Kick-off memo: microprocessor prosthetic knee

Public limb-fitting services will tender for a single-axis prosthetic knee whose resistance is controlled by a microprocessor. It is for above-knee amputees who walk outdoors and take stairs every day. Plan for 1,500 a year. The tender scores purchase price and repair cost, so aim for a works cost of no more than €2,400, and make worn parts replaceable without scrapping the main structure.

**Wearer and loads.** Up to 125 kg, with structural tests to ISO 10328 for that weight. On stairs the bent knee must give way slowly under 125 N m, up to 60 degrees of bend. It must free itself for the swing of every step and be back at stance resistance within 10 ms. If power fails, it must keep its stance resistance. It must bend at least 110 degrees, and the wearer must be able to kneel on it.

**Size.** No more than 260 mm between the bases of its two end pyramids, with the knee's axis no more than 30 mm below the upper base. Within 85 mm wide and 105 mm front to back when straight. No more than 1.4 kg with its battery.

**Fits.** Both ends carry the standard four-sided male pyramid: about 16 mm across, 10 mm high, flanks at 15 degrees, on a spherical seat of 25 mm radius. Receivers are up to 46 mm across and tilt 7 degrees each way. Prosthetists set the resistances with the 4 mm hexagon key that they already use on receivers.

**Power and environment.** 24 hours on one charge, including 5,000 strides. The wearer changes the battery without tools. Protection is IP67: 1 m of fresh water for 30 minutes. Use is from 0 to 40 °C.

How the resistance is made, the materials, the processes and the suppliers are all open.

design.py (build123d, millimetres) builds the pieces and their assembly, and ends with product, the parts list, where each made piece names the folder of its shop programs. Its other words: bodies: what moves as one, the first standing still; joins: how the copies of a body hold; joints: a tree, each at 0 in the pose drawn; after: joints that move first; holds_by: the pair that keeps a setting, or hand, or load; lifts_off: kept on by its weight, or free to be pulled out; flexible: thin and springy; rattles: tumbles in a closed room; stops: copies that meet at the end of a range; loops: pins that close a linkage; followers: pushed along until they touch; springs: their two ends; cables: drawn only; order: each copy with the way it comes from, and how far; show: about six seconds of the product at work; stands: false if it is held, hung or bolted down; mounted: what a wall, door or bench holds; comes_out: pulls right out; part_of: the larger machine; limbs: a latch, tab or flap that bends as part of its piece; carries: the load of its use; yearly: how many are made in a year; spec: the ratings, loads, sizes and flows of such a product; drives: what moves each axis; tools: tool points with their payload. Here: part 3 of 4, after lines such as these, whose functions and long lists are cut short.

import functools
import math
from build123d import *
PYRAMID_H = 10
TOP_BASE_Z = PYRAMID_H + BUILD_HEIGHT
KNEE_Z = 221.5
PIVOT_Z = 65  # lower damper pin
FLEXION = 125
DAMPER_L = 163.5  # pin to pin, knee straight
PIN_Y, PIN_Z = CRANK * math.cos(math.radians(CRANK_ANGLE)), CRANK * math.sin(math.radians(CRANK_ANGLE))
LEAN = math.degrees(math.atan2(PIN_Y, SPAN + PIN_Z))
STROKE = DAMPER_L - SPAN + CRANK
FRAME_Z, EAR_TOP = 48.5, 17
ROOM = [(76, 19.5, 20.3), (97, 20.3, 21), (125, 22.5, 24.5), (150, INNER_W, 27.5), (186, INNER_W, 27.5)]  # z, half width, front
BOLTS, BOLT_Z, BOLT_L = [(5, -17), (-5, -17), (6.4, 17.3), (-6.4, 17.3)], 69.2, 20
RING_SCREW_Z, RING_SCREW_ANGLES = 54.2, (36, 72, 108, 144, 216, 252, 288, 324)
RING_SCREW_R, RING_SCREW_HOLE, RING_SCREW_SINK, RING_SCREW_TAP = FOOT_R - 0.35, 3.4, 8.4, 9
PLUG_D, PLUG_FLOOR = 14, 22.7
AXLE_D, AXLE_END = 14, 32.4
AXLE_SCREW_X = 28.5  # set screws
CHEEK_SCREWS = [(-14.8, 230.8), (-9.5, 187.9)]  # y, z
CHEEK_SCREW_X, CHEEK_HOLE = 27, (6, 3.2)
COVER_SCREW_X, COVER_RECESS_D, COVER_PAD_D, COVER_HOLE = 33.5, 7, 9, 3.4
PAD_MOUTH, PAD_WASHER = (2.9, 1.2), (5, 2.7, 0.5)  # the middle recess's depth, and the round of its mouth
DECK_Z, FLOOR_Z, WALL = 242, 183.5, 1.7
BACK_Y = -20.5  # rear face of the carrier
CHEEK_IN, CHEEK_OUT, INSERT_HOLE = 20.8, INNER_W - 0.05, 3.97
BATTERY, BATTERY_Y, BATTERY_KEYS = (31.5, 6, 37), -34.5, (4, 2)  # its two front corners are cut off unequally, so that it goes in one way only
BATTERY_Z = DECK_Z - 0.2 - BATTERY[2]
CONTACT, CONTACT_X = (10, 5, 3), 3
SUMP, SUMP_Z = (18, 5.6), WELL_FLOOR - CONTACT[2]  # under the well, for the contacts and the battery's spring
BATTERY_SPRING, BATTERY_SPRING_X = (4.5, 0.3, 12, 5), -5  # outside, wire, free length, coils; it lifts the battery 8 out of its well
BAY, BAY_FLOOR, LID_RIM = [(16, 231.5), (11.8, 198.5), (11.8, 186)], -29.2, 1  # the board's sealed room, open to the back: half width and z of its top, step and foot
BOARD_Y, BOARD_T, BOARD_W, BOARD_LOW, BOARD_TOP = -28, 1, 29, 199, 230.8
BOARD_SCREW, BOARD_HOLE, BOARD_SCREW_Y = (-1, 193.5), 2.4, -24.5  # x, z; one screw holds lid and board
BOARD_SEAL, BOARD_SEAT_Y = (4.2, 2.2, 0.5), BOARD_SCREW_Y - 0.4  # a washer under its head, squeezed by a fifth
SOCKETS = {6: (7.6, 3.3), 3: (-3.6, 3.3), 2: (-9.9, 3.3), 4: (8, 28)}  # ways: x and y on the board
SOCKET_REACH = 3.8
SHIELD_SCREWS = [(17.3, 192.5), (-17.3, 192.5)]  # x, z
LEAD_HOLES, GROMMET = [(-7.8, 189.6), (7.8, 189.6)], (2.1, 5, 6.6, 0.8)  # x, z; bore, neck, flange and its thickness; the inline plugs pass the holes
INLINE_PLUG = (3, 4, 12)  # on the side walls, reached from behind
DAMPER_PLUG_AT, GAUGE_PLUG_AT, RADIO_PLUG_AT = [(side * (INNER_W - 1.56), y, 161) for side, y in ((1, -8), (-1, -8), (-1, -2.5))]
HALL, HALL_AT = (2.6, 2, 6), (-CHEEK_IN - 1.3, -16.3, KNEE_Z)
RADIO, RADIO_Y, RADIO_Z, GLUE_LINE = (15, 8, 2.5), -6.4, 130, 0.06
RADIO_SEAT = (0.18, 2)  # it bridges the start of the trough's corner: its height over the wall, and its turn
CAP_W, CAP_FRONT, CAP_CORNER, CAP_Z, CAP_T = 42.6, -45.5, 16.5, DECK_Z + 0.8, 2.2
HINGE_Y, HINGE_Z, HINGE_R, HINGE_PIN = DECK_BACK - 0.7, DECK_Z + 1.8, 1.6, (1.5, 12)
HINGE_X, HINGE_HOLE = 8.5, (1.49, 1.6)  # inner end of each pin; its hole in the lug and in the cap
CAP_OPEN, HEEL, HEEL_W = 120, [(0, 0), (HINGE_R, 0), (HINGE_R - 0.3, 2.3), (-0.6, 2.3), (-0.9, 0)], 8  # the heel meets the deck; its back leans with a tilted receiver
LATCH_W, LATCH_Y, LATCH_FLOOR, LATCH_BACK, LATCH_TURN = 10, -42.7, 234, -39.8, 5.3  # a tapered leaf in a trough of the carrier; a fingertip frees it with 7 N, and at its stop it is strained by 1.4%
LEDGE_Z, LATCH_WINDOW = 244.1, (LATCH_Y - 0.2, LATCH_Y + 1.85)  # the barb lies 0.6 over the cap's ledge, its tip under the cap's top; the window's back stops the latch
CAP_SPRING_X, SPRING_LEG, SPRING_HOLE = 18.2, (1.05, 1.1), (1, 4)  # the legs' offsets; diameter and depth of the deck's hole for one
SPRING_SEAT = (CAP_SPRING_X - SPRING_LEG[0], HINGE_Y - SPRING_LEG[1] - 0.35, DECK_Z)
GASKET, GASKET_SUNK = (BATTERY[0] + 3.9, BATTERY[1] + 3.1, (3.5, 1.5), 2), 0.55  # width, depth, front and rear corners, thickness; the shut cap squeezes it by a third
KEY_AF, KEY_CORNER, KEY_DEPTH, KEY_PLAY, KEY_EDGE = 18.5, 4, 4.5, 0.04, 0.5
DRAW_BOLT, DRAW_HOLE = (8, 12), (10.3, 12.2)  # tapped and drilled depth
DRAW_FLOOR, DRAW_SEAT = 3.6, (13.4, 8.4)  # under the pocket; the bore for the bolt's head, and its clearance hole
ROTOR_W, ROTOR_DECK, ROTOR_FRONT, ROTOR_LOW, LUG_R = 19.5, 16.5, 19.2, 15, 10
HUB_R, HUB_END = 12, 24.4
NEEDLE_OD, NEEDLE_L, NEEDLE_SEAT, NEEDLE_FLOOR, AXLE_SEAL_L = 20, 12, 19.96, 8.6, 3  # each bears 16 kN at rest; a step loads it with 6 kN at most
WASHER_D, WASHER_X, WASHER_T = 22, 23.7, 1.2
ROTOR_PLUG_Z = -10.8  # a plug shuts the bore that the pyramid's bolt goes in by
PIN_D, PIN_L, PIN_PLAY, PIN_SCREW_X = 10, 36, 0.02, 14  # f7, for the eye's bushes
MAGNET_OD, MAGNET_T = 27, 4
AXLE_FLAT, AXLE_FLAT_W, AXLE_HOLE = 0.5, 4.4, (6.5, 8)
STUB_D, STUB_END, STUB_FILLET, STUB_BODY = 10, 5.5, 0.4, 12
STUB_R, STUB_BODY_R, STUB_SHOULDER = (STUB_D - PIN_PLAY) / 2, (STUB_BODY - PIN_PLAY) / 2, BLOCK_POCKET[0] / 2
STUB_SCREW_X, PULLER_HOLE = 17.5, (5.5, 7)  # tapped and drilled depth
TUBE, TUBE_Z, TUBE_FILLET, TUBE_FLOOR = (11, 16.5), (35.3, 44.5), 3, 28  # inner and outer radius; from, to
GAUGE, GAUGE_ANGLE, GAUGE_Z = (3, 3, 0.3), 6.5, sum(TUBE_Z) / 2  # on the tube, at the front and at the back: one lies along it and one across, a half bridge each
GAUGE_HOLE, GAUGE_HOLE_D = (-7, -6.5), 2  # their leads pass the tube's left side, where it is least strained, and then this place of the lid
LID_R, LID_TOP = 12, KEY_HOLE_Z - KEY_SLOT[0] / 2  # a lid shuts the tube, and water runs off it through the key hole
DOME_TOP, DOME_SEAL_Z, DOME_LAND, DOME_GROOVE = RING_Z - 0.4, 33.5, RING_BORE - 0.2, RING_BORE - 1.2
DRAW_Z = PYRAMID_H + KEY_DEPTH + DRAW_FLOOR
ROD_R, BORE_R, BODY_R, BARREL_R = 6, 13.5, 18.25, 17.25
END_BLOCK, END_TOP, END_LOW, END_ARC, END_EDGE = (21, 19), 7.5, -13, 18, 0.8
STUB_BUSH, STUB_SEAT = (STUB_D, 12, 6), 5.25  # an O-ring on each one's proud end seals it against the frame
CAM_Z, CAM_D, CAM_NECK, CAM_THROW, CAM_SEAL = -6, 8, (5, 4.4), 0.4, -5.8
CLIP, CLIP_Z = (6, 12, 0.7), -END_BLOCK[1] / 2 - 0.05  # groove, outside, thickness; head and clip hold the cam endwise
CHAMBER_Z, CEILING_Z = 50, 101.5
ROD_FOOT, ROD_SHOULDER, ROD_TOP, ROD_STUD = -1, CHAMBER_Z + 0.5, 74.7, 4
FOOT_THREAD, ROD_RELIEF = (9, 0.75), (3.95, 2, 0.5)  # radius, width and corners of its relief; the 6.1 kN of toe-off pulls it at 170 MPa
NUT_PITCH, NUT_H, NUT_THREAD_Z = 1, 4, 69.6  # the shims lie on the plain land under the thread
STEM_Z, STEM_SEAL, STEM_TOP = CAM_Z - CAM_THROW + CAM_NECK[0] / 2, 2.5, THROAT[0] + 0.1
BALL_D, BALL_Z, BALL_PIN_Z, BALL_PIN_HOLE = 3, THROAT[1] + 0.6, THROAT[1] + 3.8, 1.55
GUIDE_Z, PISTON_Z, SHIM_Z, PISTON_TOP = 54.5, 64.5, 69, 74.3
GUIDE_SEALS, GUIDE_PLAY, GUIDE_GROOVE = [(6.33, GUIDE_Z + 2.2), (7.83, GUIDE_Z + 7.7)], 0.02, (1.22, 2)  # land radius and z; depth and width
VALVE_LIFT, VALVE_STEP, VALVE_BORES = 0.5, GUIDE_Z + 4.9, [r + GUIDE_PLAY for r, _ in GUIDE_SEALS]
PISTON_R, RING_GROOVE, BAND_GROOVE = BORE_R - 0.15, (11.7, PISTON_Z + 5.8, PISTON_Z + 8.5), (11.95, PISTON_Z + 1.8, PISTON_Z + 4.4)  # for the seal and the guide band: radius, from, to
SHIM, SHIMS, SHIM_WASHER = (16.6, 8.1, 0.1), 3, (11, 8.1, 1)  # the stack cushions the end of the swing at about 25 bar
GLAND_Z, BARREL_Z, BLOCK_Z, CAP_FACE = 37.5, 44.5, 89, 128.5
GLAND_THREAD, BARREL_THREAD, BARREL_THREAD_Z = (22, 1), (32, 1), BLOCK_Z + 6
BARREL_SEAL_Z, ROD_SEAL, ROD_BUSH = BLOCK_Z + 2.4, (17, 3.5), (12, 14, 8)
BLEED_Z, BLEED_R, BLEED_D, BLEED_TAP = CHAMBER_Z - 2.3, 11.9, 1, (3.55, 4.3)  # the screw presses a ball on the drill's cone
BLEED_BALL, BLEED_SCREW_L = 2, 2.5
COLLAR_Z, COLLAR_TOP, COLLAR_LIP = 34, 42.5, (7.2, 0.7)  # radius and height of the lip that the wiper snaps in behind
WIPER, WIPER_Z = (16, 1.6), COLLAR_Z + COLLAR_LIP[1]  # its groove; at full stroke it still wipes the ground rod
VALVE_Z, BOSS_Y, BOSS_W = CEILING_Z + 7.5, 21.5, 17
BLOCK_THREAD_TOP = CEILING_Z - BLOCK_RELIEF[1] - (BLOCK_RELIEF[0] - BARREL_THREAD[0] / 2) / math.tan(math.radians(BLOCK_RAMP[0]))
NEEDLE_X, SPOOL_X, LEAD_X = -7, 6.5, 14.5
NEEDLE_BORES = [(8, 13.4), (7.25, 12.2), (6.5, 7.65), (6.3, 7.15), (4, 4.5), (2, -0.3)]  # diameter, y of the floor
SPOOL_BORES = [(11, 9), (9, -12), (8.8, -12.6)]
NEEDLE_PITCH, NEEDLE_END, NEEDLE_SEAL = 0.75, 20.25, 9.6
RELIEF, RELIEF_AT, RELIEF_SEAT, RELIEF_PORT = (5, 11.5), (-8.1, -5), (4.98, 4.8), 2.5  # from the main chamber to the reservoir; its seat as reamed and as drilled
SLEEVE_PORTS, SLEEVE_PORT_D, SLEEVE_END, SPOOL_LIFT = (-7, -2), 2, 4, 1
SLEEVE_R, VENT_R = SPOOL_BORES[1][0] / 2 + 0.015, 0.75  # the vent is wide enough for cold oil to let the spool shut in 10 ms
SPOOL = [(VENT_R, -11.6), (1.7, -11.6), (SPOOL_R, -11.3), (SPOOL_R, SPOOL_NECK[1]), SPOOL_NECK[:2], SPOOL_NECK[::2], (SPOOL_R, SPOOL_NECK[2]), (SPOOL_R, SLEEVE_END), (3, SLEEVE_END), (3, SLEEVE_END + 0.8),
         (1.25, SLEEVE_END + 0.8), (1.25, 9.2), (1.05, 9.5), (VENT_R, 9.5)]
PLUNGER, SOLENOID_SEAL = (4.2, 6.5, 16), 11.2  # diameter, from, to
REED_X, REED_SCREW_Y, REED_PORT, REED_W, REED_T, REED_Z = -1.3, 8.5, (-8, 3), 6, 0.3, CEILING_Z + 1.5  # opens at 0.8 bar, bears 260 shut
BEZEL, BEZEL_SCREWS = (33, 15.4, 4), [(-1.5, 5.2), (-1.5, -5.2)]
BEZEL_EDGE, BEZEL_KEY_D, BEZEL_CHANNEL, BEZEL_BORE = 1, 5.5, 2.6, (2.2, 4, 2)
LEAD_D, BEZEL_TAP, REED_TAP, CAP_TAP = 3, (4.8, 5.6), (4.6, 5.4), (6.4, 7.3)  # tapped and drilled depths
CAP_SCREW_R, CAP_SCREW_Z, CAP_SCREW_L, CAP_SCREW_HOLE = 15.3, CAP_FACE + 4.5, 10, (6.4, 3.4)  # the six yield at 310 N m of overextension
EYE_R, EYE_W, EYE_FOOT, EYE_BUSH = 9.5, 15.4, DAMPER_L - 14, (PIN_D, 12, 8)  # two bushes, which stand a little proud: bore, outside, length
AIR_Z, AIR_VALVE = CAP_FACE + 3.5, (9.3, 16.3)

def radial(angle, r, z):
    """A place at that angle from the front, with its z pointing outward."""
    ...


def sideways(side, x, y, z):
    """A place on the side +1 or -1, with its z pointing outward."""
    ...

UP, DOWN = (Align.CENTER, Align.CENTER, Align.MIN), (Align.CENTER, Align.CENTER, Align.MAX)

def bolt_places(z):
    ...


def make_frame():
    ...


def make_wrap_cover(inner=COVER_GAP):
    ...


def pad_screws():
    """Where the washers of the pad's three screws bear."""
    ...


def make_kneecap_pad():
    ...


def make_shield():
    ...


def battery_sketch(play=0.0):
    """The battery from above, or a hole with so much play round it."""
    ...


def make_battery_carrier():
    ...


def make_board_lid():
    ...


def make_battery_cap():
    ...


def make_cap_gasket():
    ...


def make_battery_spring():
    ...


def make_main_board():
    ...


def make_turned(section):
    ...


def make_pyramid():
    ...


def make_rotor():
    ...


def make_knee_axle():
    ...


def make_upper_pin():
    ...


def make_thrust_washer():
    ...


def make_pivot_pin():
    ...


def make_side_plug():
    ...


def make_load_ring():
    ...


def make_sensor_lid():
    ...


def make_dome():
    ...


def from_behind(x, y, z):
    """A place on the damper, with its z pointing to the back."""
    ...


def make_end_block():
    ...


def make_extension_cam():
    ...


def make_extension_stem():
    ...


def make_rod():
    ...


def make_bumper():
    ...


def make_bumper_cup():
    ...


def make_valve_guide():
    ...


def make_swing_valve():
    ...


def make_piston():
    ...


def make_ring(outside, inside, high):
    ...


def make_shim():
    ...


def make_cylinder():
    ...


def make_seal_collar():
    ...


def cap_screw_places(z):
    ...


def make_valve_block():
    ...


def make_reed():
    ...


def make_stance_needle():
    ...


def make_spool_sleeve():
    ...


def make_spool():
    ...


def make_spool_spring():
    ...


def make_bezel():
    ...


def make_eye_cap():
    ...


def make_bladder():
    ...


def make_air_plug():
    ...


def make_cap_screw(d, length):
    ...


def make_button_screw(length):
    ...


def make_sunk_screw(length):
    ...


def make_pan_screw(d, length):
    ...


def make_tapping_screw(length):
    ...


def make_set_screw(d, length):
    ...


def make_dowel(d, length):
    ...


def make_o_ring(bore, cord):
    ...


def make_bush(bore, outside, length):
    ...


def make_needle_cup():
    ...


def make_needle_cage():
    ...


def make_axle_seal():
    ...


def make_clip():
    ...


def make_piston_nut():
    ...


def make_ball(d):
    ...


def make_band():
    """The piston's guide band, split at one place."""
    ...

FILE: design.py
def make_relief_valve():
    """A cartridge with its inlet at z = 0; its poppet and spring are left out."""
    r, length = RELIEF[0] / 2, RELIEF[1]
    return make_turned([(0, 1.5), (0.8, 1.5), (0.8, 0), (r, 0), (r, length - 0.8), (r - 0.35, length), (1, length), (1, length - 1.5), (0, length - 1.5)])


def make_gauge():
    """A foil gauge as it lies on the dome's tube, at the front."""
    with BuildPart() as gauge:
        add(make_ring(2 * (TUBE[1] + GAUGE[2]), 2 * TUBE[1], GAUGE[1]))
        Box(GAUGE[0], 2 * TUBE[1], GAUGE[1], align=(Align.CENTER, Align.MAX, Align.MIN), mode=Mode.INTERSECT)
    return gauge.part


def make_battery():
    with BuildPart() as battery:
        extrude(battery_sketch(), BATTERY[2], dir=(0, 0, 1))
    return battery.part


def make_rod_seal():
    r, out, high = ROD_R - 0.3, ROD_SEAL[0] / 2 + 0.3, ROD_SEAL[1]
    return make_turned([(r + 0.4, 0), (out - 0.4, 0), (out, high - 0.6), (out - 0.4, high), (out - 0.9, high), ((r + out) / 2, high / 2), (r + 0.9, high), (r + 0.4, high), (r, high - 0.6)])


def make_wiper():
    r, out, neck, high = ROD_R - 0.1, WIPER[0] / 2 + 0.1, COLLAR_LIP[0] - 0.1, WIPER[1] - 0.05
    return make_turned([(r, -0.5), (r + 0.6, -0.5), (neck, 0), (out, 0), (out, high - 0.4), (out - 0.4, high), (ROD_R + 0.4, high), (ROD_R + 0.4, 0.5)])


def make_solenoid_coil():
    r, low, floor = SPOOL_BORES[0][0] / 2 - 0.02, SPOOL_BORES[0][1], PLUNGER[2] + SPOOL_LIFT
    return make_turned([(0, floor), (PLUNGER[0] / 2 + 0.05, floor), (PLUNGER[0] / 2 + 0.05, low), (r - 0.3, low), (r, low + 0.3), (r, SOLENOID_SEAL - 0.7), (4.75, SOLENOID_SEAL - 0.7), (4.75, SOLENOID_SEAL + 0.7),
                        (r, SOLENOID_SEAL + 0.7), (r, BOSS_Y), (0, BOSS_Y)])


def make_solenoid_plunger():
    (d, low, high), bore = PLUNGER, SPOOL[10][0] + 0.012
    return make_turned([(bore, low), (d / 2, low), (d / 2, high), (VENT_R, high), (VENT_R, SPOOL[-1][1]), (bore, SPOOL[-1][1])])


def make_air_valve():
    low, high = AIR_VALVE
    return make_turned([(0, low), (2.1, low), (2.5, low + 0.4), (2.5, high), (1.5, high), (1.5, high - 3.5), (0, high - 3.5)])


def make_block(size, corner=0.0):
    with BuildPart() as block:
        Box(*size, align=UP)
        if corner:
            fillet(block.edges().filter_by(Axis.Z), corner)
    return block.part


def make_grommet():
    bore, neck, flange, thick = GROMMET
    return make_turned([(bore / 2, -thick), (flange / 2, -thick, 0.4), (flange / 2, 0), (neck / 2, 0), (neck / 2, WALL), (flange / 2, WALL), (flange / 2, WALL + thick, 0.4), (bore / 2, WALL + thick)])


def make_contacts():
    with BuildPart() as contacts:
        Box(*CONTACT, align=UP)
        with GridLocations(3, 1, 3, 1):
            Cylinder(0.6, BATTERY_Z - SUMP_Z, align=UP)
    return contacts.part


def make_cap_spring():
    """A torsion spring on the hinge pin: one leg lies under the cap, the other stands in a hole of the deck."""
    with BuildPart() as spring:
        with Locations(Rot(0, 90, 0)):
            Cylinder(1.25, 2.4)
            Cylinder(0.95, 2.4, mode=Mode.SUBTRACT)
        with Locations(Pos(SPRING_LEG[0], 0, CAP_Z - HINGE_Z - 0.15) * Rot(90, 0, 0)):
            Cylinder(0.15, 6, align=UP)
        with Locations((-SPRING_LEG[0], -SPRING_LEG[1], 0)):
            Cylinder(0.15, 5, align=DOWN)
    return spring.part


def make_socket_and_plug(ways):
    """A side-entry board socket at 1 mm pitch with its keyed plug in it; the lead leaves toward -y."""
    with BuildPart() as pair:
        Box(ways + 2, 4.25, 2.9, align=UP)
        with Locations((0, -2, 0.3)):
            Box(ways + 1.2, SOCKET_REACH - 2, 2.4, align=(Align.CENTER, Align.MAX, Align.MIN))
    return pair.part


# ---------------------------------------------------------------- assembly
HERE = Location()
KNEE = Pos(0, 0, KNEE_Z)
DAMPER = Pos(0, 0, PIVOT_Z) * Rot(-LEAN, 0, 0)
CAM_AT = DAMPER * from_behind(0, 0, CAM_Z)
NEEDLE_AT = DAMPER * from_behind(NEEDLE_X, 0, VALVE_Z)
SPOOL_AT = DAMPER * from_behind(SPOOL_X, 0, VALVE_Z)
BEZEL_AT = DAMPER * from_behind(0, BOSS_Y, VALVE_Z)
BOARD_AT = Pos(0, BOARD_Y, BOARD_LOW) * Rot(90, 0, 0) * Rot(0, 180, 0)
RADIO_AT = Pos(-ROOM[2][1], RADIO_Y, ROOM[2][0]) * Rot(0, 90 - math.degrees(math.atan2(ROOM[3][1] - ROOM[2][1], ROOM[3][0] - ROOM[2][0])), 0) * Pos(ROOM[2][0] - RADIO_Z, 0, RADIO_SEAT[0]) * Rot(-RADIO_SEAT[1], 0, 0)
SIDES = (1, -1)
BEARING_X, AXLE_SEAL_X = NEEDLE_FLOOR + NEEDLE_L / 2, NEEDLE_FLOOR + NEEDLE_L + 0.05
BLEED_AT = DAMPER * sideways(-1, BARREL_R, 0, BLEED_Z)
BLEED_BALL_Z = BLEED_BALL / 2 / math.sin(math.radians(59)) - BLEED_TAP[1] - 2.05 / 2 / math.tan(math.radians(59))


def socket_place(ways):
    return BOARD_AT * Pos(*SOCKETS[ways], BOARD_T)


if __name__ == "__main__":
    pyramid, washer, pivot_pin, plug, shim, grommet = make_pyramid(), make_thrust_washer(), make_pivot_pin(), make_side_plug(), make_shim(), make_grommet()
    cup, cage, stub_bush, gauge, insert, pad_washer = make_needle_cup(), make_needle_cage(), make_bush(*STUB_BUSH), make_gauge(), make_ring(4, 3, 4), make_ring(*PAD_WASHER)
    hinge_pin, stub_seal, axle_seal, eye_bush, inline_plug = make_dowel(*HINGE_PIN), make_o_ring(STUB_BUSH[1], 1), make_axle_seal(), make_bush(*EYE_BUSH), make_block(INLINE_PLUG, 0.8)
    ring_screw, button_screw, bolt, draw_bolt, set_screw = make_sunk_screw(6), make_button_screw(6), make_cap_screw(5, BOLT_L), make_cap_screw(*DRAW_BOLT), make_set_screw(4, 10)
    long_screw, short_screw, cap_screw, bezel_screw = make_tapping_screw(9.5), make_tapping_screw(6.5), make_cap_screw(3, CAP_SCREW_L), make_cap_screw(2, 6)
    assembly = Compound(children=[
        HERE * make_frame(),  # Frame-1
        HERE * make_wrap_cover(),  # Wrap cover-1
        *[sideways(s, COVER_SCREW_X, 0, KNEE_Z) * button_screw for s in SIDES],  # Cover screw
        HERE * make_load_ring(),  # Load ring-1
        *[radial(a, RING_SCREW_R, RING_SCREW_Z) * ring_screw for a in RING_SCREW_ANGLES],  # Ring screw
        *[Pos(0, 0, GAUGE_Z - GAUGE[1] / 2) * Rot(0, 0, turn + s * GAUGE_ANGLE) * gauge for turn in (0, 180) for s in SIDES],  # Strain gauge
        HERE * make_sensor_lid(),  # Sensor lid-1
        HERE * make_dome(),  # Dome-1
        Pos(0, 0, DOME_SEAL_Z) * make_o_ring(44, 1.5),  # Dome seal-1
        *[p * bolt for p in bolt_places(BOLT_Z)],  # Dome bolt
        Pos(0, 0, TOP_BASE_Z) * pyramid,  # Pyramid-1
        Pos(0, 0, PYRAMID_H) * Rot(180, 0, 0) * pyramid,  # Pyramid-2
        Pos(0, 0, TOP_BASE_Z - KEY_DEPTH - DRAW_FLOOR) * Rot(180, 0, 0) * draw_bolt,  # Pyramid bolt-1
        Pos(0, 0, DRAW_Z) * draw_bolt,  # Pyramid bolt-2
        KNEE * make_rotor(),  # Rotor-1
        KNEE * Rot(90, 0, 0) * Rot(0, 90, 0) * make_knee_axle(),  # Knee axle-1
        *[Pos(s * AXLE_SCREW_X, 0, KNEE_Z + AXLE_D / 2 - AXLE_FLAT + 10) * set_screw for s in SIDES],  # Axle set screw
        *[sideways(s, BEARING_X, 0, KNEE_Z) * cup for s in SIDES],  # Needle cup
        *[sideways(s, BEARING_X, 0, KNEE_Z) * cage for s in SIDES],  # Needle cage
        *[sideways(s, AXLE_SEAL_X, 0, KNEE_Z) * axle_seal for s in SIDES],  # Axle seal
        *[sideways(s, WASHER_X, 0, KNEE_Z) * washer for s in SIDES],  # Thrust washer
        sideways(-1, ROTOR_W, 0, KNEE_Z) * make_ring(MAGNET_OD, 2 * HUB_R + 0.06, MAGNET_T),  # Angle magnet-1
        sideways(1, 0, PIN_Y, KNEE_Z + PIN_Z) * make_upper_pin(),  # Upper pin-1
        from_behind(PIN_SCREW_X, PIN_Y + PIN_D / 2 - AXLE_FLAT + 5, KNEE_Z + PIN_Z) * make_set_screw(4, 5),  # Pin set screw-1
        *[sideways(s, 0, 0, PIVOT_Z) * pivot_pin for s in SIDES],  # Pivot pin
        *[from_behind(s * STUB_SCREW_X, STUB_BODY / 2 - AXLE_FLAT + 10, PIVOT_Z) * set_screw for s in SIDES],  # Pivot set screw
        *[p * plug for p in (*(sideways(s, 0, 0, PIVOT_Z) for s in SIDES), KNEE * Pos(0, 0, ROTOR_PLUG_Z + PLUG_FLOOR) * Rot(180, 0, 0))],  # Side plug
        DAMPER * make_end_block(),  # End block-1
        *[DAMPER * sideways(s, END_BLOCK[0] / 2 - STUB_SEAT, 0, 0) * stub_bush for s in SIDES],  # Pivot bush
        *[DAMPER * sideways(s, (END_BLOCK[0] / 2 + STUB_SHOULDER) / 2, 0, 0) * stub_seal for s in SIDES],  # Pivot seal
        CAM_AT * make_extension_cam(),  # Extension cam-1
        CAM_AT * Pos(0, 0, CAM_SEAL) * make_o_ring(6.5, 1),  # Cam ring-1
        CAM_AT * Pos(0, 0, CLIP_Z - CLIP[2]) * make_clip(),  # Cam clip-1
        DAMPER * make_extension_stem(),  # Extension stem-1
        DAMPER * Pos(0, 0, STEM_SEAL) * make_o_ring(2.5, 1),  # Stem seal-1
        DAMPER * make_rod(),  # Rod-1
        DAMPER * Pos(0, 0, BALL_Z) * make_ball(BALL_D),  # Check ball-1
        DAMPER * sideways(1, -3.5, 0, BALL_PIN_Z) * make_dowel(1.5, 7),  # Ball pin-1
        DAMPER * make_bumper(),  # Bumper-1
        DAMPER * make_bumper_cup(),  # Bumper cup-1
        DAMPER * make_valve_guide(),  # Valve guide-1
        DAMPER * Pos(0, 0, GUIDE_SEALS[0][1]) * make_o_ring(10, 1.5),  # Small guide seal-1
        DAMPER * Pos(0, 0, GUIDE_SEALS[1][1]) * make_o_ring(13, 1.5),  # Large guide seal-1
        DAMPER * make_swing_valve(),  # Swing valve-1
        DAMPER * make_piston(),  # Piston-1
        DAMPER * Pos(0, 0, RING_GROOVE[1] + 0.3) * make_ring(2 * BORE_R + 0.4, 2 * RING_GROOVE[0] - 0.3, 2.1),  # Piston seal-1
        DAMPER * Pos(0, 0, BAND_GROOVE[1] + 0.05) * make_band(),  # Guide band-1
        *[DAMPER * Pos(0, 0, SHIM_Z + k * SHIM[2]) * shim for k in range(SHIMS)],  # Shim
        DAMPER * Pos(0, 0, SHIM_Z + SHIMS * SHIM[2]) * make_ring(*SHIM_WASHER),  # Shim washer-1
        DAMPER * Pos(0, 0, SHIM_Z + SHIMS * SHIM[2] + SHIM_WASHER[2]) * make_piston_nut(),  # Piston nut-1
        DAMPER * make_cylinder(),  # Cylinder-1
        BLEED_AT * Pos(0, 0, BLEED_BALL_Z) * make_ball(BLEED_BALL),  # Bleed ball-1
        BLEED_AT * Pos(0, 0, BLEED_BALL_Z + BLEED_BALL / 2 + BLEED_SCREW_L) * make_set_screw(2.5, BLEED_SCREW_L),  # Bleed screw-1
        DAMPER * Pos(0, 0, BARREL_SEAL_Z) * make_o_ring(30, 1.5),  # Cylinder seal-1
        DAMPER * Pos(0, 0, CHAMBER_Z - 0.5 - ROD_BUSH[2]) * make_bush(*ROD_BUSH),  # Rod bush-1
        DAMPER * Pos(0, 0, GLAND_Z) * make_rod_seal(),  # Rod seal-1
        DAMPER * make_seal_collar(),  # Seal collar-1
        DAMPER * Pos(0, 0, WIPER_Z) * make_wiper(),  # Wiper-1
        DAMPER * make_valve_block(),  # Valve block-1
        DAMPER * Pos(REED_X, REED_SCREW_Y, REED_Z - REED_T) * make_reed(),  # Reed-1

        DAMPER * Pos(REED_X, REED_SCREW_Y, REED_Z - REED_T) * Rot(180, 0, 0) * make_pan_screw(2, 4),  # Reed screw-1
        DAMPER * Pos(*RELIEF_AT, CEILING_Z) * make_relief_valve(),  # Relief valve-1
        NEEDLE_AT * make_stance_needle(),  # Stance needle-1
        NEEDLE_AT * Pos(0, 0, NEEDLE_SEAL) * make_o_ring(5, 1),  # Needle seal-1
        SPOOL_AT * make_spool_sleeve(),  # Spool sleeve-1
        SPOOL_AT * make_spool(),  # Spool-1
        SPOOL_AT * Pos(0, 0, SLEEVE_END + 0.8) * make_spool_spring(),  # Spool spring-1
        SPOOL_AT * make_solenoid_plunger(),  # Solenoid plunger-1
        SPOOL_AT * make_solenoid_coil(),  # Solenoid coil-1
        SPOOL_AT * Pos(0, 0, SOLENOID_SEAL) * make_o_ring(9.5, 1),  # Solenoid seal-1
        DAMPER * from_behind(LEAD_X, -14, VALVE_Z) * make_ring(LEAD_D, 1.5, 12),  # Lead sleeve-1
        BEZEL_AT * make_bezel(),  # Bezel-1
        *[BEZEL_AT * Pos(x, z, BEZEL[2] - BEZEL_BORE[2]) * bezel_screw for x, z in BEZEL_SCREWS],  # Bezel screw
        DAMPER * make_bladder(),  # Bladder-1
        DAMPER * make_eye_cap(),  # Eye cap-1
        *[DAMPER * p * cap_screw for p in cap_screw_places(CAP_SCREW_Z)],  # Eye cap screw
        *[DAMPER * sideways(s, 0, 0, DAMPER_L) * eye_bush for s in SIDES],  # Eye bush
        DAMPER * from_behind(0, 0, AIR_Z) * make_air_valve(),  # Air valve-1
        DAMPER * radial(180, BODY_R, AIR_Z) * make_air_plug(),  # Air plug-1
        HERE * make_battery_carrier(),  # Battery carrier-1
        *[sideways(s, CHEEK_IN, y, z) * insert for s in SIDES for y, z in CHEEK_SCREWS],  # Insert
        *[sideways(s, CHEEK_SCREW_X, y, z) * button_screw for s in SIDES for y, z in CHEEK_SCREWS],  # Carrier screw
        *[from_behind(x, BACK_Y - WALL, z) * grommet for x, z in LEAD_HOLES],  # Grommet
        HERE * make_shield(),  # Shield-1
        *[from_behind(x, BACK_Y, z) * short_screw for x, z in SHIELD_SCREWS],  # Shield screw
        HERE * make_kneecap_pad(),  # Kneecap pad-1
        *[p * pad_washer for p in pad_screws()],  # Pad washer
        *[p * Pos(0, 0, PAD_WASHER[2]) * long_screw for p in pad_screws()],  # Pad screw
        BOARD_AT * make_main_board(),  # Main board-1
        HERE * make_board_lid(),  # Board lid-1
        from_behind(BOARD_SCREW[0], BOARD_SCREW_Y, BOARD_SCREW[1]) * long_screw,  # Board screw-1
        from_behind(BOARD_SCREW[0], BOARD_SEAT_Y, BOARD_SCREW[1]) * make_ring(*BOARD_SEAL),  # Board screw seal-1
        socket_place(6) * make_socket_and_plug(6),  # Harness plug-1
        socket_place(4) * make_socket_and_plug(4),  # Sensor plug-1
        socket_place(3) * make_socket_and_plug(3),  # Battery plug-1
        socket_place(2) * make_socket_and_plug(2),  # Solenoid plug-1
        Pos(*HALL_AT) * Pos(0, 0, -HALL[2] / 2) * make_block(HALL),  # Angle sensor-1
        Pos(DAMPER_PLUG_AT) * inline_plug,  # Damper plug-1
        Pos(RADIO_PLUG_AT) * inline_plug,  # Radio plug-1
        Pos(GAUGE_PLUG_AT) * inline_plug,  # Gauge plug-1
        RADIO_AT * make_block(RADIO, 1.5),  # Radio module-1
        Pos(CONTACT_X, BATTERY_Y, SUMP_Z) * make_contacts(),  # Battery contacts-1
        Pos(BATTERY_SPRING_X, BATTERY_Y, SUMP_Z) * make_battery_spring(),  # Battery spring-1
        Pos(0, BATTERY_Y, BATTERY_Z) * make_battery(),  # Battery-1
        HERE * make_battery_cap(),  # Battery cap-1
        Pos(0, BATTERY_Y, CAP_Z + GASKET_SUNK - GASKET[3]) * make_cap_gasket(),  # Cap gasket-1
        *[sideways(s, HINGE_X, HINGE_Y, HINGE_Z) * hinge_pin for s in SIDES],  # Hinge pin
        Pos(CAP_SPRING_X, HINGE_Y, HINGE_Z) * make_cap_spring(),  # Cap spring-1
    ])


def at(place, *point):
    return list((place * Pos(*point)).position)


def way(place, *direction):
    return list((place * Pos(*direction)).position - place.position)


def copies(name, count):
    return [f"{name}-{k + 1}" for k in range(count)]


def put(names, side=None, travel=20, **more):
    return {"put": [names] if isinstance(names, str) else names, **({"from": list(side), "travel": travel} if side else {}), **more}


def made(name, material, finish, **more):
    return {name: {"folder": name.lower().replace(" ", "_"), "material": material, "finish": finish, **more}}


def bought(name, material, finish, grams, **more):
    return {"bought": name, "material": material, "finish": finish, "grams": grams, **more}


def thread(male, d, pitch, place, start, end):
    """A thread along a place's z, in the piece's own coordinates."""
    return {"male": male, "d": d, "pitch": pitch, "from": at(place, 0, 0, start), "to": at(place, 0, 0, end)}


def leads(d, colours, through):
    """Leads that run side by side; each point is its body, place, direction, and the step from one lead to the next."""
    steps = [k - (len(colours) - 1) / 2 for k in range(len(colours))]
    return [{"d": d, "finish": f"{colour} rubber", "through": [[body, list(Vector(*spot) + Vector(*apart) * k), heading] for body, spot, heading, apart in through]} for k, colour in zip(steps, colours)]


X, Y, Z, LEFT, FRONT, BELOW = (1, 0, 0), (0, 1, 0), (0, 0, 1), (-1, 0, 0), (0, -1, 0), (0, 0, -1)
ALONG, UNDER, BEHIND = way(DAMPER, *Z), way(DAMPER, *BELOW), way(DAMPER, *Y)
UNDER_BOARD, GAUGE_LEAD, HALL_LEAD = (BOARD_Y + BAY_FLOOR) / 2, TUBE[1] + 0.8, (-CHEEK_IN - 0.9, LEAD_HOLES[0][1] + 0.52)
ALLOY, BLACK, STEEL = "aluminium 7075-T6", "#17171b anodised aluminium", "stainless steel"
NEEDLES = "full complement drawn cup needle bearing HN1412, 14 x 20 x 12"
SOLENOID = "tubular wet-plunger pull solenoid 11 x 12.5, 3.7 V, 4 ohm, 1 N at its stroke of 1, pulsed to pull in"
WOVEN = ("stainless steel strip with a woven PTFE lining", STEEL)

product = {
    "name": "Microprocessor prosthetic knee",
    "yearly": 1500,
    "pieces": {
        **made("Frame", ALLOY, BLACK),
        **made("Wrap cover", "TPU", "#35353c plastic"),
        **made("Kneecap pad", "TPU", "#303036 plastic"),
        **made("Shield", "PA6-GF30", "#1e1e22 plastic"),
        **made("Battery carrier", "PC-ABS", "#1e1e22 plastic"),
        **made("Battery cap", "PC-ABS", "#1e1e22 plastic"),
        **made("Cap gasket", "foam", "black rubber"),  # closed-cell EPDM sponge
        **made("Main board", "FR4", "green"),
        **made("Pyramid", "stainless steel 420", "polished stainless steel"),
        **made("Rotor", ALLOY, BLACK),
        **made("Knee axle", "bearing steel 100Cr6", "chrome"),  # the needles run on the bare steel, in grease; only its ends are plated
        **made("Thrust washer", "acetal (POM)", "black plastic"),
        **made("Pivot pin", "stainless steel 420", STEEL),
        **made("Side plug", "TPU", "#17171b plastic"),
        **made("Load ring", "aluminium 6061-T6", "#23252d anodised aluminium"),
        **made("Dome", ALLOY, "#0c0c0e anodised aluminium"),
        **made("End block", "alloy steel 42CrMo4", "nickel", threads=[thread(False, *FOOT_THREAD, HERE, END_TOP, CAM_Z + CAM_D / 2)]),
        **made("Extension cam", "stainless steel 303", STEEL),
        **made("Extension stem", "stainless steel 303", STEEL),
        **made("Rod", "alloy steel 42CrMo4", "chrome", threads=[thread(True, *FOOT_THREAD, HERE, END_TOP - ROD_RELIEF[1], ROD_FOOT), thread(True, 2 * ROD_STUD, NUT_PITCH, HERE, NUT_THREAD_Z, ROD_TOP)]),
        **made("Bumper", "TPU", "#8a2c22 plastic"),
        **made("Bumper cup", "alloy steel 42CrMo4", "blackened steel"),
        **made("Valve guide", ALLOY, "aluminium"),
        **made("Swing valve", ALLOY, "aluminium"),
        **made("Piston", ALLOY, "aluminium"),
        **made("Shim", "spring steel", "blued steel", flexible=True),
        **made("Cylinder", ALLOY, BLACK, threads=[thread(True, *GLAND_THREAD, HERE, BARREL_Z - 2, GLAND_Z), thread(True, *BARREL_THREAD, HERE, BARREL_THREAD_Z, CEILING_Z - 0.2)]),
        **made("Seal collar", ALLOY, BLACK, threads=[thread(False, *GLAND_THREAD, HERE, COLLAR_TOP, GLAND_Z + 1.6)]),
        **made("Valve block", ALLOY, BLACK, threads=[thread(False, *BARREL_THREAD, HERE, BARREL_THREAD_Z - 1, BLOCK_THREAD_TOP), thread(False, 8, NEEDLE_PITCH, from_behind(NEEDLE_X, 0, VALVE_Z), BOSS_Y, NEEDLE_BORES[0][1])]),
        **made("Reed", "spring steel", "blued steel", flexible=True),
        **made("Stance needle", "stainless steel 303", STEEL, threads=[thread(True, 8, NEEDLE_PITCH, HERE, NEEDLE_END, 14.6)]),
        **made("Spool sleeve", "stainless steel 420", STEEL),
        **made("Spool", "stainless steel 420", STEEL),
        **made("Spool spring", "stainless steel 304", STEEL),
        **made("Bezel", "aluminium 6061-T6", BLACK),
        **made("Bladder", "rubber NBR", "#7a3c10 rubber"),
        **made("Eye cap", ALLOY, BLACK),
        **made("Air plug", "rubber EPDM", "black rubber"),
        **made("Upper pin", "stainless steel 420", STEEL),
        **made("Sensor lid", "aluminium 6061-T6", BLACK),
        **made("Board lid", "PC-ABS", "#1e1e22 plastic"),
        **made("Battery spring", "stainless steel 304", STEEL),
        "Cover screw": {"bought": "ISO7380 M3x6", "material": "stainless steel A2", "finish": "blackened steel"},
        "Carrier screw": {"bought": "ISO7380 M3x6", "material": "stainless steel A2", "finish": STEEL},
        "Ring screw": {"bought": "ISO10642 M3x6", "material": "stainless steel A2", "finish": "blackened steel"},
        "Dome bolt": {"bought": f"ISO4762 M5x{BOLT_L}", "material": "stainless steel A4-80", "finish": STEEL},
        "Eye cap screw": {"bought": f"ISO4762 M3x{CAP_SCREW_L}", "material": "stainless steel A4-80", "finish": STEEL},
        "Bezel screw": {"bought": "ISO4762 M2x6", "material": "stainless steel A2", "finish": STEEL},
        "Reed screw": {"bought": "ISO7045 M2x4", "material": "stainless steel A2", "finish": STEEL},
        **{name: {"bought": "ISO4026 M4x10", "material": "stainless steel A2", "finish": STEEL} for name in ("Axle set screw", "Pivot set screw")},
        "Pin set screw": {"bought": "ISO4026 M4x5", "material": "stainless steel A2", "finish": STEEL},
        "Bleed screw": {"bought": f"ISO4026 M2.5x{BLEED_SCREW_L}", "material": "stainless steel A2", "finish": STEEL},
        "Pad screw": {"bought": "TAPPING 2.2x9.5", "material": "stainless steel A2", "finish": "blackened steel"},
        "Pad washer": bought("small washer ISO 7092 M2.5, 2.7 x 5 x 0.5", "stainless steel A2", STEEL, 0.055),
        "Shield screw": {"bought": "TAPPING 2.2x6.5", "material": "stainless steel A2", "finish": STEEL},
        "Board screw": {"bought": "TAPPING 2.2x9.5", "material": "stainless steel A2", "finish": STEEL},
        "Board screw seal": bought("flat sealing washer 2.2 x 4.2 x 0.5, 90 Shore A", "rubber NBR", "black rubber", 0.007),
        "Insert": bought("knurled brass press-in insert M3 x 4", "brass", "brass", 0.2, threads=[thread(False, 3, 0.5, HERE, 4, 0)]),
        "Piston nut": {"bought": "ISO4035 M8x1", "material": "steel, class 05"},
        "Shim washer": bought("damper pivot shim 8 x 11 x 1, hardened", "steel", "bright steel", 0.34),
        "Pyramid bolt": {"bought": f"ISO4762 M{DRAW_BOLT[0]}x{DRAW_BOLT[1]}", "material": "alloy steel 12.9", "finish": "blackened steel"},  # both lie in sealed rooms
        "Ball pin": {"bought": "ISO2338 1.5x7"},
        "Cam clip": {"bought": "DIN6799 6", "material": "stainless spring steel 301", "finish": STEEL, "flexible": True},
        "Hinge pin": bought("knurled hinge pin 1.5 x 12", "stainless steel A2", STEEL, 0.17),
        "Bleed ball": {"bought": f"BALL {BLEED_BALL}"},
        "Check ball": {"bought": "BALL 3", "rattles": True},
        "Needle cup": bought(NEEDLES, "case-hardened sheet steel", "bright steel", 6),
        "Needle cage": bought(NEEDLES, "bearing steel 100Cr6", "bright steel", 6),
        "Axle seal": bought("lip sealing ring G 14 x 20 x 3 for needle bearings", "rubber NBR", "black rubber", 1),
        "Pivot bush": bought("fabric-lined bush 10 x 12 x 6, 140 MPa oscillating", *WOVEN, 1.3),
        "Rod bush": bought("wrapped composite bush 12 x 14 x 8", "steel strip with sintered bronze and PTFE lining", "tin-plated steel", 2.4),
        "Eye bush": bought("fabric-lined bush 10 x 12 x 8, 140 MPa oscillating", *WOVEN, 1.8),
        "Rod seal": bought("hydraulic rod seal 12 x 17 x 3.5, polyurethane u-cup, 400 bar", "polyurethane rubber 93 shore a", "blue", 0.4),
        "Wiper": bought("snap-in rod wiper 12 x 16 x 2, polyurethane", "polyurethane rubber 93 shore a", "#1560b0 rubber", 0.2),
        "Piston seal": bought("piston seal 27 x 23.4 x 2.1, PTFE-faced NBR", "rubber NBR", "black rubber", 0.5),
        "Guide band": bought("split piston guide band 27 x 23.9 x 2.5, bronze-filled PTFE", "PTFE", "#6b5238 plastic", 0.9, flexible=True),
        "Relief valve": bought("press-in pressure relief valve insert 5 x 11.5, opens at 260 bar", "stainless steel 303", STEEL, 1.3),
        **{name: {"bought": f"ORING {size}", "material": "rubber NBR"} for name, size in {"Dome seal": "44x1.5", "Cylinder seal": "30x1.5", "Cam ring": "6.5x1", "Stem seal": "2.5x1", "Small guide seal": "10x1.5",
                                                                                        "Large guide seal": "13x1.5", "Needle seal": "5x1", "Solenoid seal": "9.5x1", "Pivot seal": "12x1"}.items()},  # 90 Shore A at the cylinder
        "Air valve": bought("air check valve M5 for a push-in pump tip, 25 bar", "brass", "brass", 0.9, threads=[thread(True, 5, 0.8, HERE, *AIR_VALVE[::-1])]),
        "Solenoid coil": bought(SOLENOID, "copper and soft iron", "nickel", 7),
        "Solenoid plunger": bought(SOLENOID, "soft iron", "nickel", 0.9),
        "Angle magnet": bought("ring magnet 27 x 24 x 4, magnetised across, neodymium", "neodymium", "nickel", 3.6),
        "Angle sensor": bought("potted two-axis Hall angle sensor, 10 to 120 mT, 3 V 5 mA, sine and cosine outputs with programmable gains", "epoxy", "black plastic", 0.1),
        "Strain gauge": bought("foil strain gauge 1000 ohm, 3 x 3, matched to aluminium", "polyimide", "#c07a20 plastic", 0.01),
        "Grommet": bought("rubber grommet for a 5 hole in a 1.7 wall", "rubber EPDM", "black rubber", 0.09),
        "Lead sleeve": bought("rubber cable bush, sleeve 1.5 x 3 x 12", "rubber CR", "black rubber", 0.05),
        "Radio module": bought("potted 2.4 GHz serial radio module with green link lamp, 3 V 12 mA", "epoxy", "#2c7a55 plastic", 0.6),
        "Damper plug": bought("sealed 2-pole inline socket with its keyed plug, IP67, 2 A", "nylon", "black plastic", 0.3),
        **{name: bought("sealed 4-pole inline socket with its keyed plug, IP67, 1 A", "nylon", "black plastic", 0.3) for name in ("Radio plug", "Gauge plug")},
        "Battery": bought("lithium-ion battery 3.7 V 710 mAh with protection board and thermistor, in a keyed case 31.5 x 6 x 37", "lithium-ion cell in a plastic case", "#2a2a2e plastic", 15),
        "Battery contacts": bought("3-pole spring-pin battery connector, 2 mm travel, gold plated, 2 A", "nylon and brass", "gold", 0.3),
        "Cap spring": bought("torsion spring, stainless wire 0.3, 2.5 outside, 7 coils, 130 degrees of preload", "stainless spring steel 301", STEEL, 0.05, flexible=True),
        **{name: bought(f"JST SH {ways}-way socket with its keyed plug, 1 A", "nylon", "ivory plastic", 0.2) for name, ways in {"Harness plug": 6, "Sensor plug": 4, "Battery plug": 3, "Solenoid plug": 2}.items()},
    },
    "bodies": {
        "shank": ["Frame-1"],
        "rotor": ["Rotor-1", "Pyramid-1", "Pyramid bolt-1", "Side plug-3", "Angle magnet-1", "Upper pin-1", "Pin set screw-1", *copies("Needle cup", 2), *copies("Needle cage", 2), *copies("Axle seal", 2), *copies("Thrust washer", 2)],
        "rod": ["Rod-1", "End block-1", *copies("Pivot bush", 2), *copies("Pivot seal", 2), "Check ball-1", "Ball pin-1", "Bumper-1", "Bumper cup-1", "Valve guide-1", "Small guide seal-1", "Large guide seal-1", "Piston-1", "Piston seal-1", "Guide band-1",
                *copies("Shim", SHIMS), "Shim washer-1", "Piston nut-1"],
        "cylinder": ["Cylinder-1", "Bleed ball-1", "Bleed screw-1", "Relief valve-1", "Cylinder seal-1", "Rod bush-1", "Rod seal-1", "Seal collar-1", "Wiper-1", "Valve block-1", "Reed-1", "Reed screw-1", "Spool sleeve-1", "Spool spring-1",
                     "Solenoid coil-1", "Solenoid seal-1", "Lead sleeve-1", "Bezel-1", *copies("Bezel screw", 2), "Bladder-1", "Eye cap-1", *copies("Eye cap screw", 6), *copies("Eye bush", 2), "Air valve-1", "Air plug-1"],
        "spool": ["Spool-1", "Solenoid plunger-1"],
        "swing valve": ["Swing valve-1"],
        "needle": ["Stance needle-1", "Needle seal-1"],
        "cam": ["Extension cam-1", "Cam ring-1", "Cam clip-1"],
        "stem": ["Extension stem-1", "Stem seal-1"],
        "cap": ["Battery cap-1", "Cap gasket-1"],
        "battery": ["Battery-1"],
    },
    "joins": [
        *[[c, held, "glue"] for held, screws in {
            "Rotor-1": ["Pin set screw-1"], "Dome-1": copies("Dome bolt", len(BOLTS)) + copies("Ring screw", 8), "Battery carrier-1": ["Board screw-1"], "Knee axle-1": copies("Cover screw", 2),
            "Pyramid-1": ["Pyramid bolt-1"], "Pyramid-2": ["Pyramid bolt-2"], "Frame-1": copies("Pivot set screw", 2) + copies("Axle set screw", 2),
            "Rod-1": ["Piston nut-1", "End block-1"], "Cylinder-1": ["Seal collar-1", "Valve block-1", "Bleed screw-1"],
            "Valve block-1": ["Reed screw-1", *copies("Bezel screw", 2), *copies("Eye cap screw", 6)], "Eye cap-1": ["Air valve-1"], "Shield-1": ["Pad screw-2", "Pad screw-3", *copies("Shield screw", 2)]}.items() for c in screws],
        *[[c, "Battery carrier-1", "glue"] for c in ("Shield-1", "Board lid-1")],  # a bead of silicone in each seam, peeled off for service
        ["Sensor lid-1", "Dome-1", "glue"],  # likewise
        ["Load ring-1", "Dome-1", "glue"], ["Pyramid-1", "Rotor-1", "glue"], ["Pyramid-2", "Dome-1", "glue"], *[[c, "Frame-1", "glue"] for c in copies("Pivot pin", 2)],  # retaining compound
        ["Angle magnet-1", "Rotor-1", "glue"], ["Spool-1", "Solenoid plunger-1", "glue"], ["Bumper-1", "Bumper cup-1", "glue"], ["Lead sleeve-1", "Valve block-1", "glue"], ["Cap gasket-1", "Battery cap-1", "glue"],
        ["Angle sensor-1", "Battery carrier-1", "glue"], ["Battery contacts-1", "Battery carrier-1", "glue"], ["Radio module-1", "Frame-1", "glue"],
        *[[f"{name} plug-1", "Frame-1", "glue"] for name in ("Damper", "Radio", "Gauge")],
        *[[c, "Dome-1", "glue"] for c in copies("Strain gauge", 4)],
        *[[c, "Rotor-1", "press"] for c in copies("Needle cup", 2) + copies("Axle seal", 2) + copies("Thrust washer", 2) + ["Side plug-3"]],
        *[[c, "Frame-1", "press"] for c in copies("Side plug", 2)],
        *[[c, "Eye cap-1", "press"] for c in copies("Eye bush", 2)],
        *[[c, "End block-1", "press"] for c in copies("Pivot bush", 2)],
        *[[c, "Battery carrier-1", "press"] for c in [*copies("Insert", 4), *copies("Hinge pin", 2), "Battery spring-1"]],
        ["Rod bush-1", "Cylinder-1", "press"], ["Spool sleeve-1", "Valve block-1", "press"], ["Relief valve-1", "Valve block-1", "press"], ["Air plug-1", "Air valve-1", "press"],
        ["Cam clip-1", "Extension cam-1", "snap"], ["Wiper-1", "Seal collar-1", "snap"],
        *[[f"{name} plug-1", "Main board-1", "solder"] for name in ("Harness", "Sensor", "Battery", "Solenoid")],
    ],
    "joints": [
        # The lever is 17 when straight, 19 at 25 degrees, 15 at 60, 12 at 75 and 7 at 90; the crank passes centre at 108, and the air spring then keeps the shank folded for kneeling.
        {"name": "knee", "type": "hinge", "on": "shank", "moves": "rotor", "at": [0, 0, KNEE_Z], "axis": LEFT, "range": [0, FLEXION], "holds_by": ["Rod seal-1", "Rod-1"]},
        {"name": "damper pivot", "type": "hinge", "on": "shank", "moves": "rod", "at": [0, 0, PIVOT_Z], "axis": X},
        {"name": "damper stroke", "type": "slide", "on": "rod", "moves": "cylinder", "at": at(DAMPER, 0, 0, CHAMBER_Z), "axis": UNDER, "range": [0, STROKE]},
        {"name": "spool", "type": "slide", "on": "cylinder", "moves": "spool", "at": at(SPOOL_AT, 0, 0, 0), "axis": BEHIND, "range": [0, SPOOL_LIFT]},
        {"name": "swing valve", "type": "slide", "on": "rod", "moves": "swing valve", "at": at(DAMPER, 0, 0, PISTON_Z), "axis": UNDER, "range": [0, VALVE_LIFT], "holds_by": "load"},
        {"name": "stance setting", "type": "screw", "on": "cylinder", "moves": "needle", "at": at(NEEDLE_AT, 0, 0, 0), "axis": BEHIND, "pitch": NEEDLE_PITCH, "range": [-360, 600], "holds_by": ["Needle seal-1", "Valve block-1"]},
        {"name": "extension setting", "type": "hinge", "on": "rod", "moves": "cam", "at": at(CAM_AT, 0, 0, 0), "axis": BEHIND, "holds_by": ["Cam ring-1", "End block-1"]},
        {"name": "stem", "type": "slide", "on": "rod", "moves": "stem", "at": at(DAMPER, 0, 0, 20), "axis": ALONG, "range": [0, 2 * CAM_THROW]},
        {"name": "battery cap", "type": "hinge", "on": "shank", "moves": "cap", "at": [0, HINGE_Y, HINGE_Z], "axis": LEFT, "range": [0, CAP_OPEN], "after": {"latch": LATCH_TURN}, "holds_by": ["Battery cap-1", "Battery carrier-1"]},
        # The shut cap holds the battery on its contacts; with the cap open its spring lifts it to be gripped, and only its weight keeps it in.
        {"name": "battery", "type": "slide", "on": "shank", "moves": "battery", "at": [0, BATTERY_Y, BATTERY_Z], "axis": Z, "range": [0, 45], "comes_out": True, "lifts_off": True, "after": {"latch": LATCH_TURN, "battery cap": CAP_OPEN}},
    ],
    "limbs": [{"name": "latch", "of": "Battery carrier-1", "box": [[-LATCH_W / 2 - 0.4, LATCH_Y - 1.2, LATCH_FLOOR + 0.5], [LATCH_W / 2 + 0.4, LATCH_Y + 1.9, LEDGE_Z + 3]],
               "at": [0, LATCH_Y + 0.8, LATCH_FLOOR], "axis": LEFT, "range": [0, LATCH_TURN]}],
    "loops": [{"between": ["cylinder", "rotor"], "at": [0, PIN_Y, KNEE_Z + PIN_Z], "axis": X}],
    "followers": [{"joint": "stem", "between": ["Extension stem-1", "Extension cam-1"], "toward": -1}],  # the oil's pressure keeps it on the cam
    "stops": [
        {"joint": "knee", "at": 0, "between": ["Bumper-1", "Cylinder-1"]},
        {"joint": "knee", "at": FLEXION, "between": ["Rotor-1", "Frame-1"]},
        {"joint": "battery cap", "at": CAP_OPEN, "between": ["Battery cap-1", "Battery carrier-1"]},
        {"joint": "spool", "at": 0, "between": ["Spool-1", "Spool sleeve-1"]},
        {"joint": "spool", "at": SPOOL_LIFT, "between": ["Solenoid plunger-1", "Solenoid coil-1"]},
        {"joint": "swing valve", "at": 0, "between": ["Swing valve-1", "Piston-1"]},
        {"joint": "swing valve", "at": VALVE_LIFT, "between": ["Swing valve-1", "Bumper cup-1"]},
        {"joint": "stance setting", "at": -360, "between": ["Stance needle-1", "Valve block-1"]},
        {"joint": "stance setting", "at": 600, "between": ["Stance needle-1", "Bezel-1"]},
    ],
    "springs": [{"copy": "Spool spring-1", "from": ["spool", at(SPOOL_AT, 0, 0, SLEEVE_END + 0.8)], "to": ["cylinder", at(SPOOL_AT, 0, 0, SPOOL_BORES[0][1])]},
                {"copy": "Battery spring-1", "from": ["shank", [BATTERY_SPRING_X, BATTERY_Y, SUMP_Z]], "to": ["battery", [BATTERY_SPRING_X, BATTERY_Y, BATTERY_Z]]},
                {"copy": "Cap spring-1", "from": ["shank", [SPRING_SEAT[0], HINGE_Y - SPRING_LEG[1], HINGE_Z - 5]], "to": ["cap", [CAP_SPRING_X + SPRING_LEG[0], HINGE_Y - 6, CAP_Z - 0.15]]}],
    "drives": [{"joint": "spool", "by": ["Solenoid coil-1", "Solenoid plunger-1"], "rated": 1, "peak": 3, "speed": 300}],
    "tools": [{"on": "Pyramid-1", "at": [0, 0, TOP_BASE_Z], "payload_kg": 125}],  # the wearer, who bears on the pyramid through a socket
    # One rail: the battery, 3.7 V, behind its protection, a polyfuse and a transistor against reversal; the board's regulator makes 3.0 V, 35 mA, from it. The solenoid takes 0.9 A for 20 ms and is then held by pulses.
    # Walking without a pause takes about 120 mA; a day of 5,000 strides, with the radio asleep, takes about 500 of the 710 mAh. A sounder on the board warns of a low battery or a fault.
    # Battery: contacts, 3-way plug (plus, minus, thermistor). Solenoid: transistor Q1 with a diode and Zener clamp, 2-way plug, sealed inline plug, slack loop to the damper.
    # Gauges (two half bridges, converter U3) and radio (serial): 6-way plug, a sealed inline plug each, down the left wall. Angle sensor: 4-way plug, two analogue inputs.
    # The converter reads each bridge 1000 times a second, with 24 bits and a gain of 64, so it spans 6% of mismatch between gauges;
    # toe-off gives 1.4 mV of its 47, and the wearer's weight 0.09. The zero is taken anew in every swing.
    # Leads are potted in the grommets, the sleeve and the sensor lid's hole; the potting is left out
    # There is no stop button: without current the spring shuts the spool, and the knee keeps its stance resistance.
    "cables": [
        *leads(0.6, ("red", "white", "black"), [  # its slack lies in a loop under the board
            ("shank", (CONTACT_X, BATTERY_Y + CONTACT[1] / 2, SUMP_Z + 1), Y, X), ("shank", (CONTACT_X, UNDER_BOARD, SUMP_Z + 4), Z, X), ("shank", (CONTACT_X, UNDER_BOARD, 222), Z, X),
            ("shank", (6, UNDER_BOARD, 225), X, BELOW), ("shank", (9, UNDER_BOARD, 222), BELOW, LEFT), ("shank", (9, UNDER_BOARD, 204), BELOW, LEFT), ("shank", (5, UNDER_BOARD, 197), BELOW, LEFT),
            ("shank", (4.4, -27, 195.3), Y, LEFT), ("shank", at(socket_place(3), 0, -SOCKET_REACH, 1.5), Z, LEFT)]),
        *leads(0.9, ("grey",), [  # four cores, bonded into the cheek's channel
            ("shank", at(socket_place(4), 0, -SOCKET_REACH, 1.5), BELOW, X), ("shank", (-8, -23.2, 216), BELOW, X), ("shank", (LEAD_HOLES[0][0], -23.4, 199), BELOW, X),
            ("shank", (LEAD_HOLES[0][0], -24.6, 193), BELOW, X), ("shank", (LEAD_HOLES[0][0], -22.5, HALL_LEAD[1]), Y, X), ("shank", (LEAD_HOLES[0][0], -19.5, HALL_LEAD[1]), Y, X),
            ("shank", (-15, -16.8, 190.5), LEFT, Y), ("shank", (HALL_LEAD[0], HALL_AT[1] - 0.3, 199), Z, Y), ("shank", (HALL_LEAD[0], HALL_AT[1] - 0.3, KNEE_Z - HALL[2] / 2), Z, Y)]),
        *[{**lead, "through": lead["through"] + [["shank", spot, heading] for spot, heading in tail]} for lead, tail in zip(leads(0.9, ("black", "black"), [  # two screened leads of four cores
            ("shank", at(socket_place(6), 0, -SOCKET_REACH, 1.5), BELOW, X), ("shank", (LEAD_HOLES[0][0], -25.7, 193), BELOW, X), ("shank", (LEAD_HOLES[0][0], -22.5, LEAD_HOLES[0][1] - 0.3), Y, X),
            ("shank", (LEAD_HOLES[0][0], -19.5, LEAD_HOLES[0][1] - 0.3), Y, X), ("shank", (-16, -13, 183), (-0.8, 0.1, -0.6), Y)]),
            [[(at(Pos(plug), 0, 0, INLINE_PLUG[2]), BELOW)] for plug in (GAUGE_PLUG_AT, RADIO_PLUG_AT)])],
        *leads(0.9, ("black",), [("shank", RADIO_PLUG_AT, BELOW, Y), ("shank", (-24.1, -4, 151), (0, -0.2, -1), Y), ("shank", at(RADIO_AT, -RADIO[0] / 2, 0, 0.8), BELOW, Y)]),
        *[{**lead, "through": lead["through"] + [["shank", spot, heading] for spot, heading in tail]} for lead, tail in zip(leads(0.8, ("black", "black"), [  # three cores to each half bridge
            ("shank", GAUGE_PLUG_AT, BELOW, Y), ("shank", (-23.6, -13.5, 148), (0.1, 0, -1), Y), ("shank", (-20.4, -13.2, 125), (0.12, 0, -1), Y), ("shank", (-17.6, -11.8, 100), (0.1, 0.03, -1), Y),
            ("shank", (-15.2, -13, 84), (0.2, 0, -1), (-0.5, 0.8, 0)), ("shank", (-11.6, -12.4, 77), (1, 0.1, -0.25), (-0.3, 0.9, 0)), ("shank", (-7.6, -11.9, 72), BELOW, (-0.9, 0.3, 0)),
            ("shank", (-7.6, -11.9, 56), BELOW, (-0.9, 0.3, 0)), ("shank", (-7.3, -9.3, 52), Y, LEFT), ("shank", (*GAUGE_HOLE, LID_TOP), BELOW, (-0.9, 0, 0)), ("shank", (*GAUGE_HOLE, FRAME_Z - 0.8), BELOW, (-0.9, 0, 0))]),
            ([((-7.5, side * 0.45 - 2, GAUGE_Z + 3), (0, 0.6, -0.8)), ((-TUBE[0], side * 0.45, GAUGE_Z), LEFT), ((-TUBE[1], side * 0.45, GAUGE_Z), LEFT), ((-GAUGE_LEAD - 1.7, side * 4, GAUGE_Z), (0, side, 0)),
              ((-13, side * 13, GAUGE_Z), (1, side, 0)), (at(radial(90 + side * (90 + 2 * GAUGE_ANGLE), GAUGE_LEAD, GAUGE_Z), 0, 0, 0), (1, 0.2 * side, 0))] for side in (-1, 1)))],
        *leads(0.6, ("black", "black"), [
            ("shank", at(socket_place(2), 0, -SOCKET_REACH, 1.5), BELOW, X), ("shank", (8.3, -25.5, 193), BELOW, X), ("shank", (LEAD_HOLES[1][0], -22.5, LEAD_HOLES[1][1]), Y, X),
            ("shank", (LEAD_HOLES[1][0], -19.5, LEAD_HOLES[1][1]), Y, X), ("shank", (16.5, -13, 183), (0.8, 0.1, -0.6), FRONT), ("shank", at(Pos(DAMPER_PLUG_AT), 0, 0, INLINE_PLUG[2]), BELOW, FRONT)]),

        *leads(0.6, ("black", "black"), [
            ("shank", DAMPER_PLUG_AT, BELOW, FRONT), ("shank", (21.5, -13.5, 155), (-0.4, -0.9, 0), (0, 0, 0.7)),
            ("cylinder", at(DAMPER, LEAD_X, -14.5, VALVE_Z), BEHIND, (0, 0, 0.7)), ("cylinder", at(DAMPER, LEAD_X, BOSS_Y - 1.2, VALVE_Z), BEHIND, (0, 0, 0.7)),
            ("cylinder", at(DAMPER, SPOOL_X + 4, BOSS_Y + 1.9, VALVE_Z), LEFT, (0, 0, 0.7)), ("cylinder", at(DAMPER, SPOOL_X, BOSS_Y + 0.5, VALVE_Z), (-1, -0.5, 0), (0, 0, 0.7))]),
    ],
    "order": [
        {"group": "bumper", "steps": [put("Bumper cup-1"), put("Bumper-1", UNDER, 5)]},
        {"group": "swing valve", "steps": [put("Valve guide-1"), put(["Small guide seal-1"], UNDER, 5), put("Large guide seal-1", ALONG, 5), put("Swing valve-1", UNDER, 10)]},
        {"group": "piston", "steps": [put("Piston-1"), put("Piston seal-1", ALONG, 6), put("Guide band-1", UNDER, 6)]},
        {"group": "rod", "steps": [put("Rod-1"), put("Check ball-1", ALONG, 22), put("Ball pin-1", X, 10), put("@bumper", ALONG, 27), put("@swing valve", ALONG, 22), put("@piston", ALONG, 14),
                                   *[put(c, ALONG, 10) for c in (*copies("Shim", SHIMS), "Shim washer-1", "Piston nut-1")]]},
        {"group": "collar", "steps": [put("Seal collar-1"), put("Wiper-1", UNDER, 5)]},
        {"group": "stem", "steps": [put("Extension stem-1"), put("Stem seal-1", UNDER, 9)]},
        {"group": "cam", "steps": [put("Extension cam-1"), put("Cam ring-1", way(DAMPER, *FRONT), 8)]},
        {"group": "end block", "steps": [put("End block-1"), put("Pivot bush-1", X, 8), put("Pivot bush-2", LEFT, 8), put("Pivot seal-1", X, 4), put("Pivot seal-2", LEFT, 4), put("@cam", BEHIND, 24), put("Cam clip-1", X, 14)]},
        {"group": "needle", "steps": [put("Stance needle-1"), put("Needle seal-1", way(DAMPER, *FRONT), 8)]},
        {"group": "solenoid", "steps": [put(["Solenoid coil-1", "Solenoid plunger-1"]), put("Solenoid seal-1", BEHIND, 12), put("Spool spring-1", way(DAMPER, *FRONT), 6), put("Spool-1", way(DAMPER, *FRONT), 8)]},
        {"group": "valve block", "steps": [put("Valve block-1"), put("Reed-1", UNDER, 16), put("Reed screw-1", UNDER, 20), put("Relief valve-1", UNDER, 26), put("Spool sleeve-1", BEHIND, 36), put("@solenoid", BEHIND, 36), put("@needle", BEHIND, 20),
                                           put("Lead sleeve-1", way(DAMPER, *FRONT), 16), put("Bezel-1", BEHIND, 5), put(copies("Bezel screw", 2), BEHIND, 10)]},
        {"group": "eye cap", "steps": [put("Eye cap-1"), put("Eye bush-1", X, 10), put("Eye bush-2", LEFT, 10), put("Air valve-1", BEHIND, 12), put("Bladder-1", UNDER, 6)]},
        {"group": "rotor", "steps": [put("Rotor-1"), put(["Needle cup-1", "Needle cage-1"], X, 17), put(["Needle cup-2", "Needle cage-2"], LEFT, 17), put("Axle seal-1", X, 6), put("Axle seal-2", LEFT, 6),
                                     put("Thrust washer-1", X, 4), put("Thrust washer-2", LEFT, 4), put("Angle magnet-1", LEFT, 8), put("Pyramid-1", Z, 7), put("Pyramid bolt-1", BELOW, 46), put("Side plug-3", BELOW, 8)]},
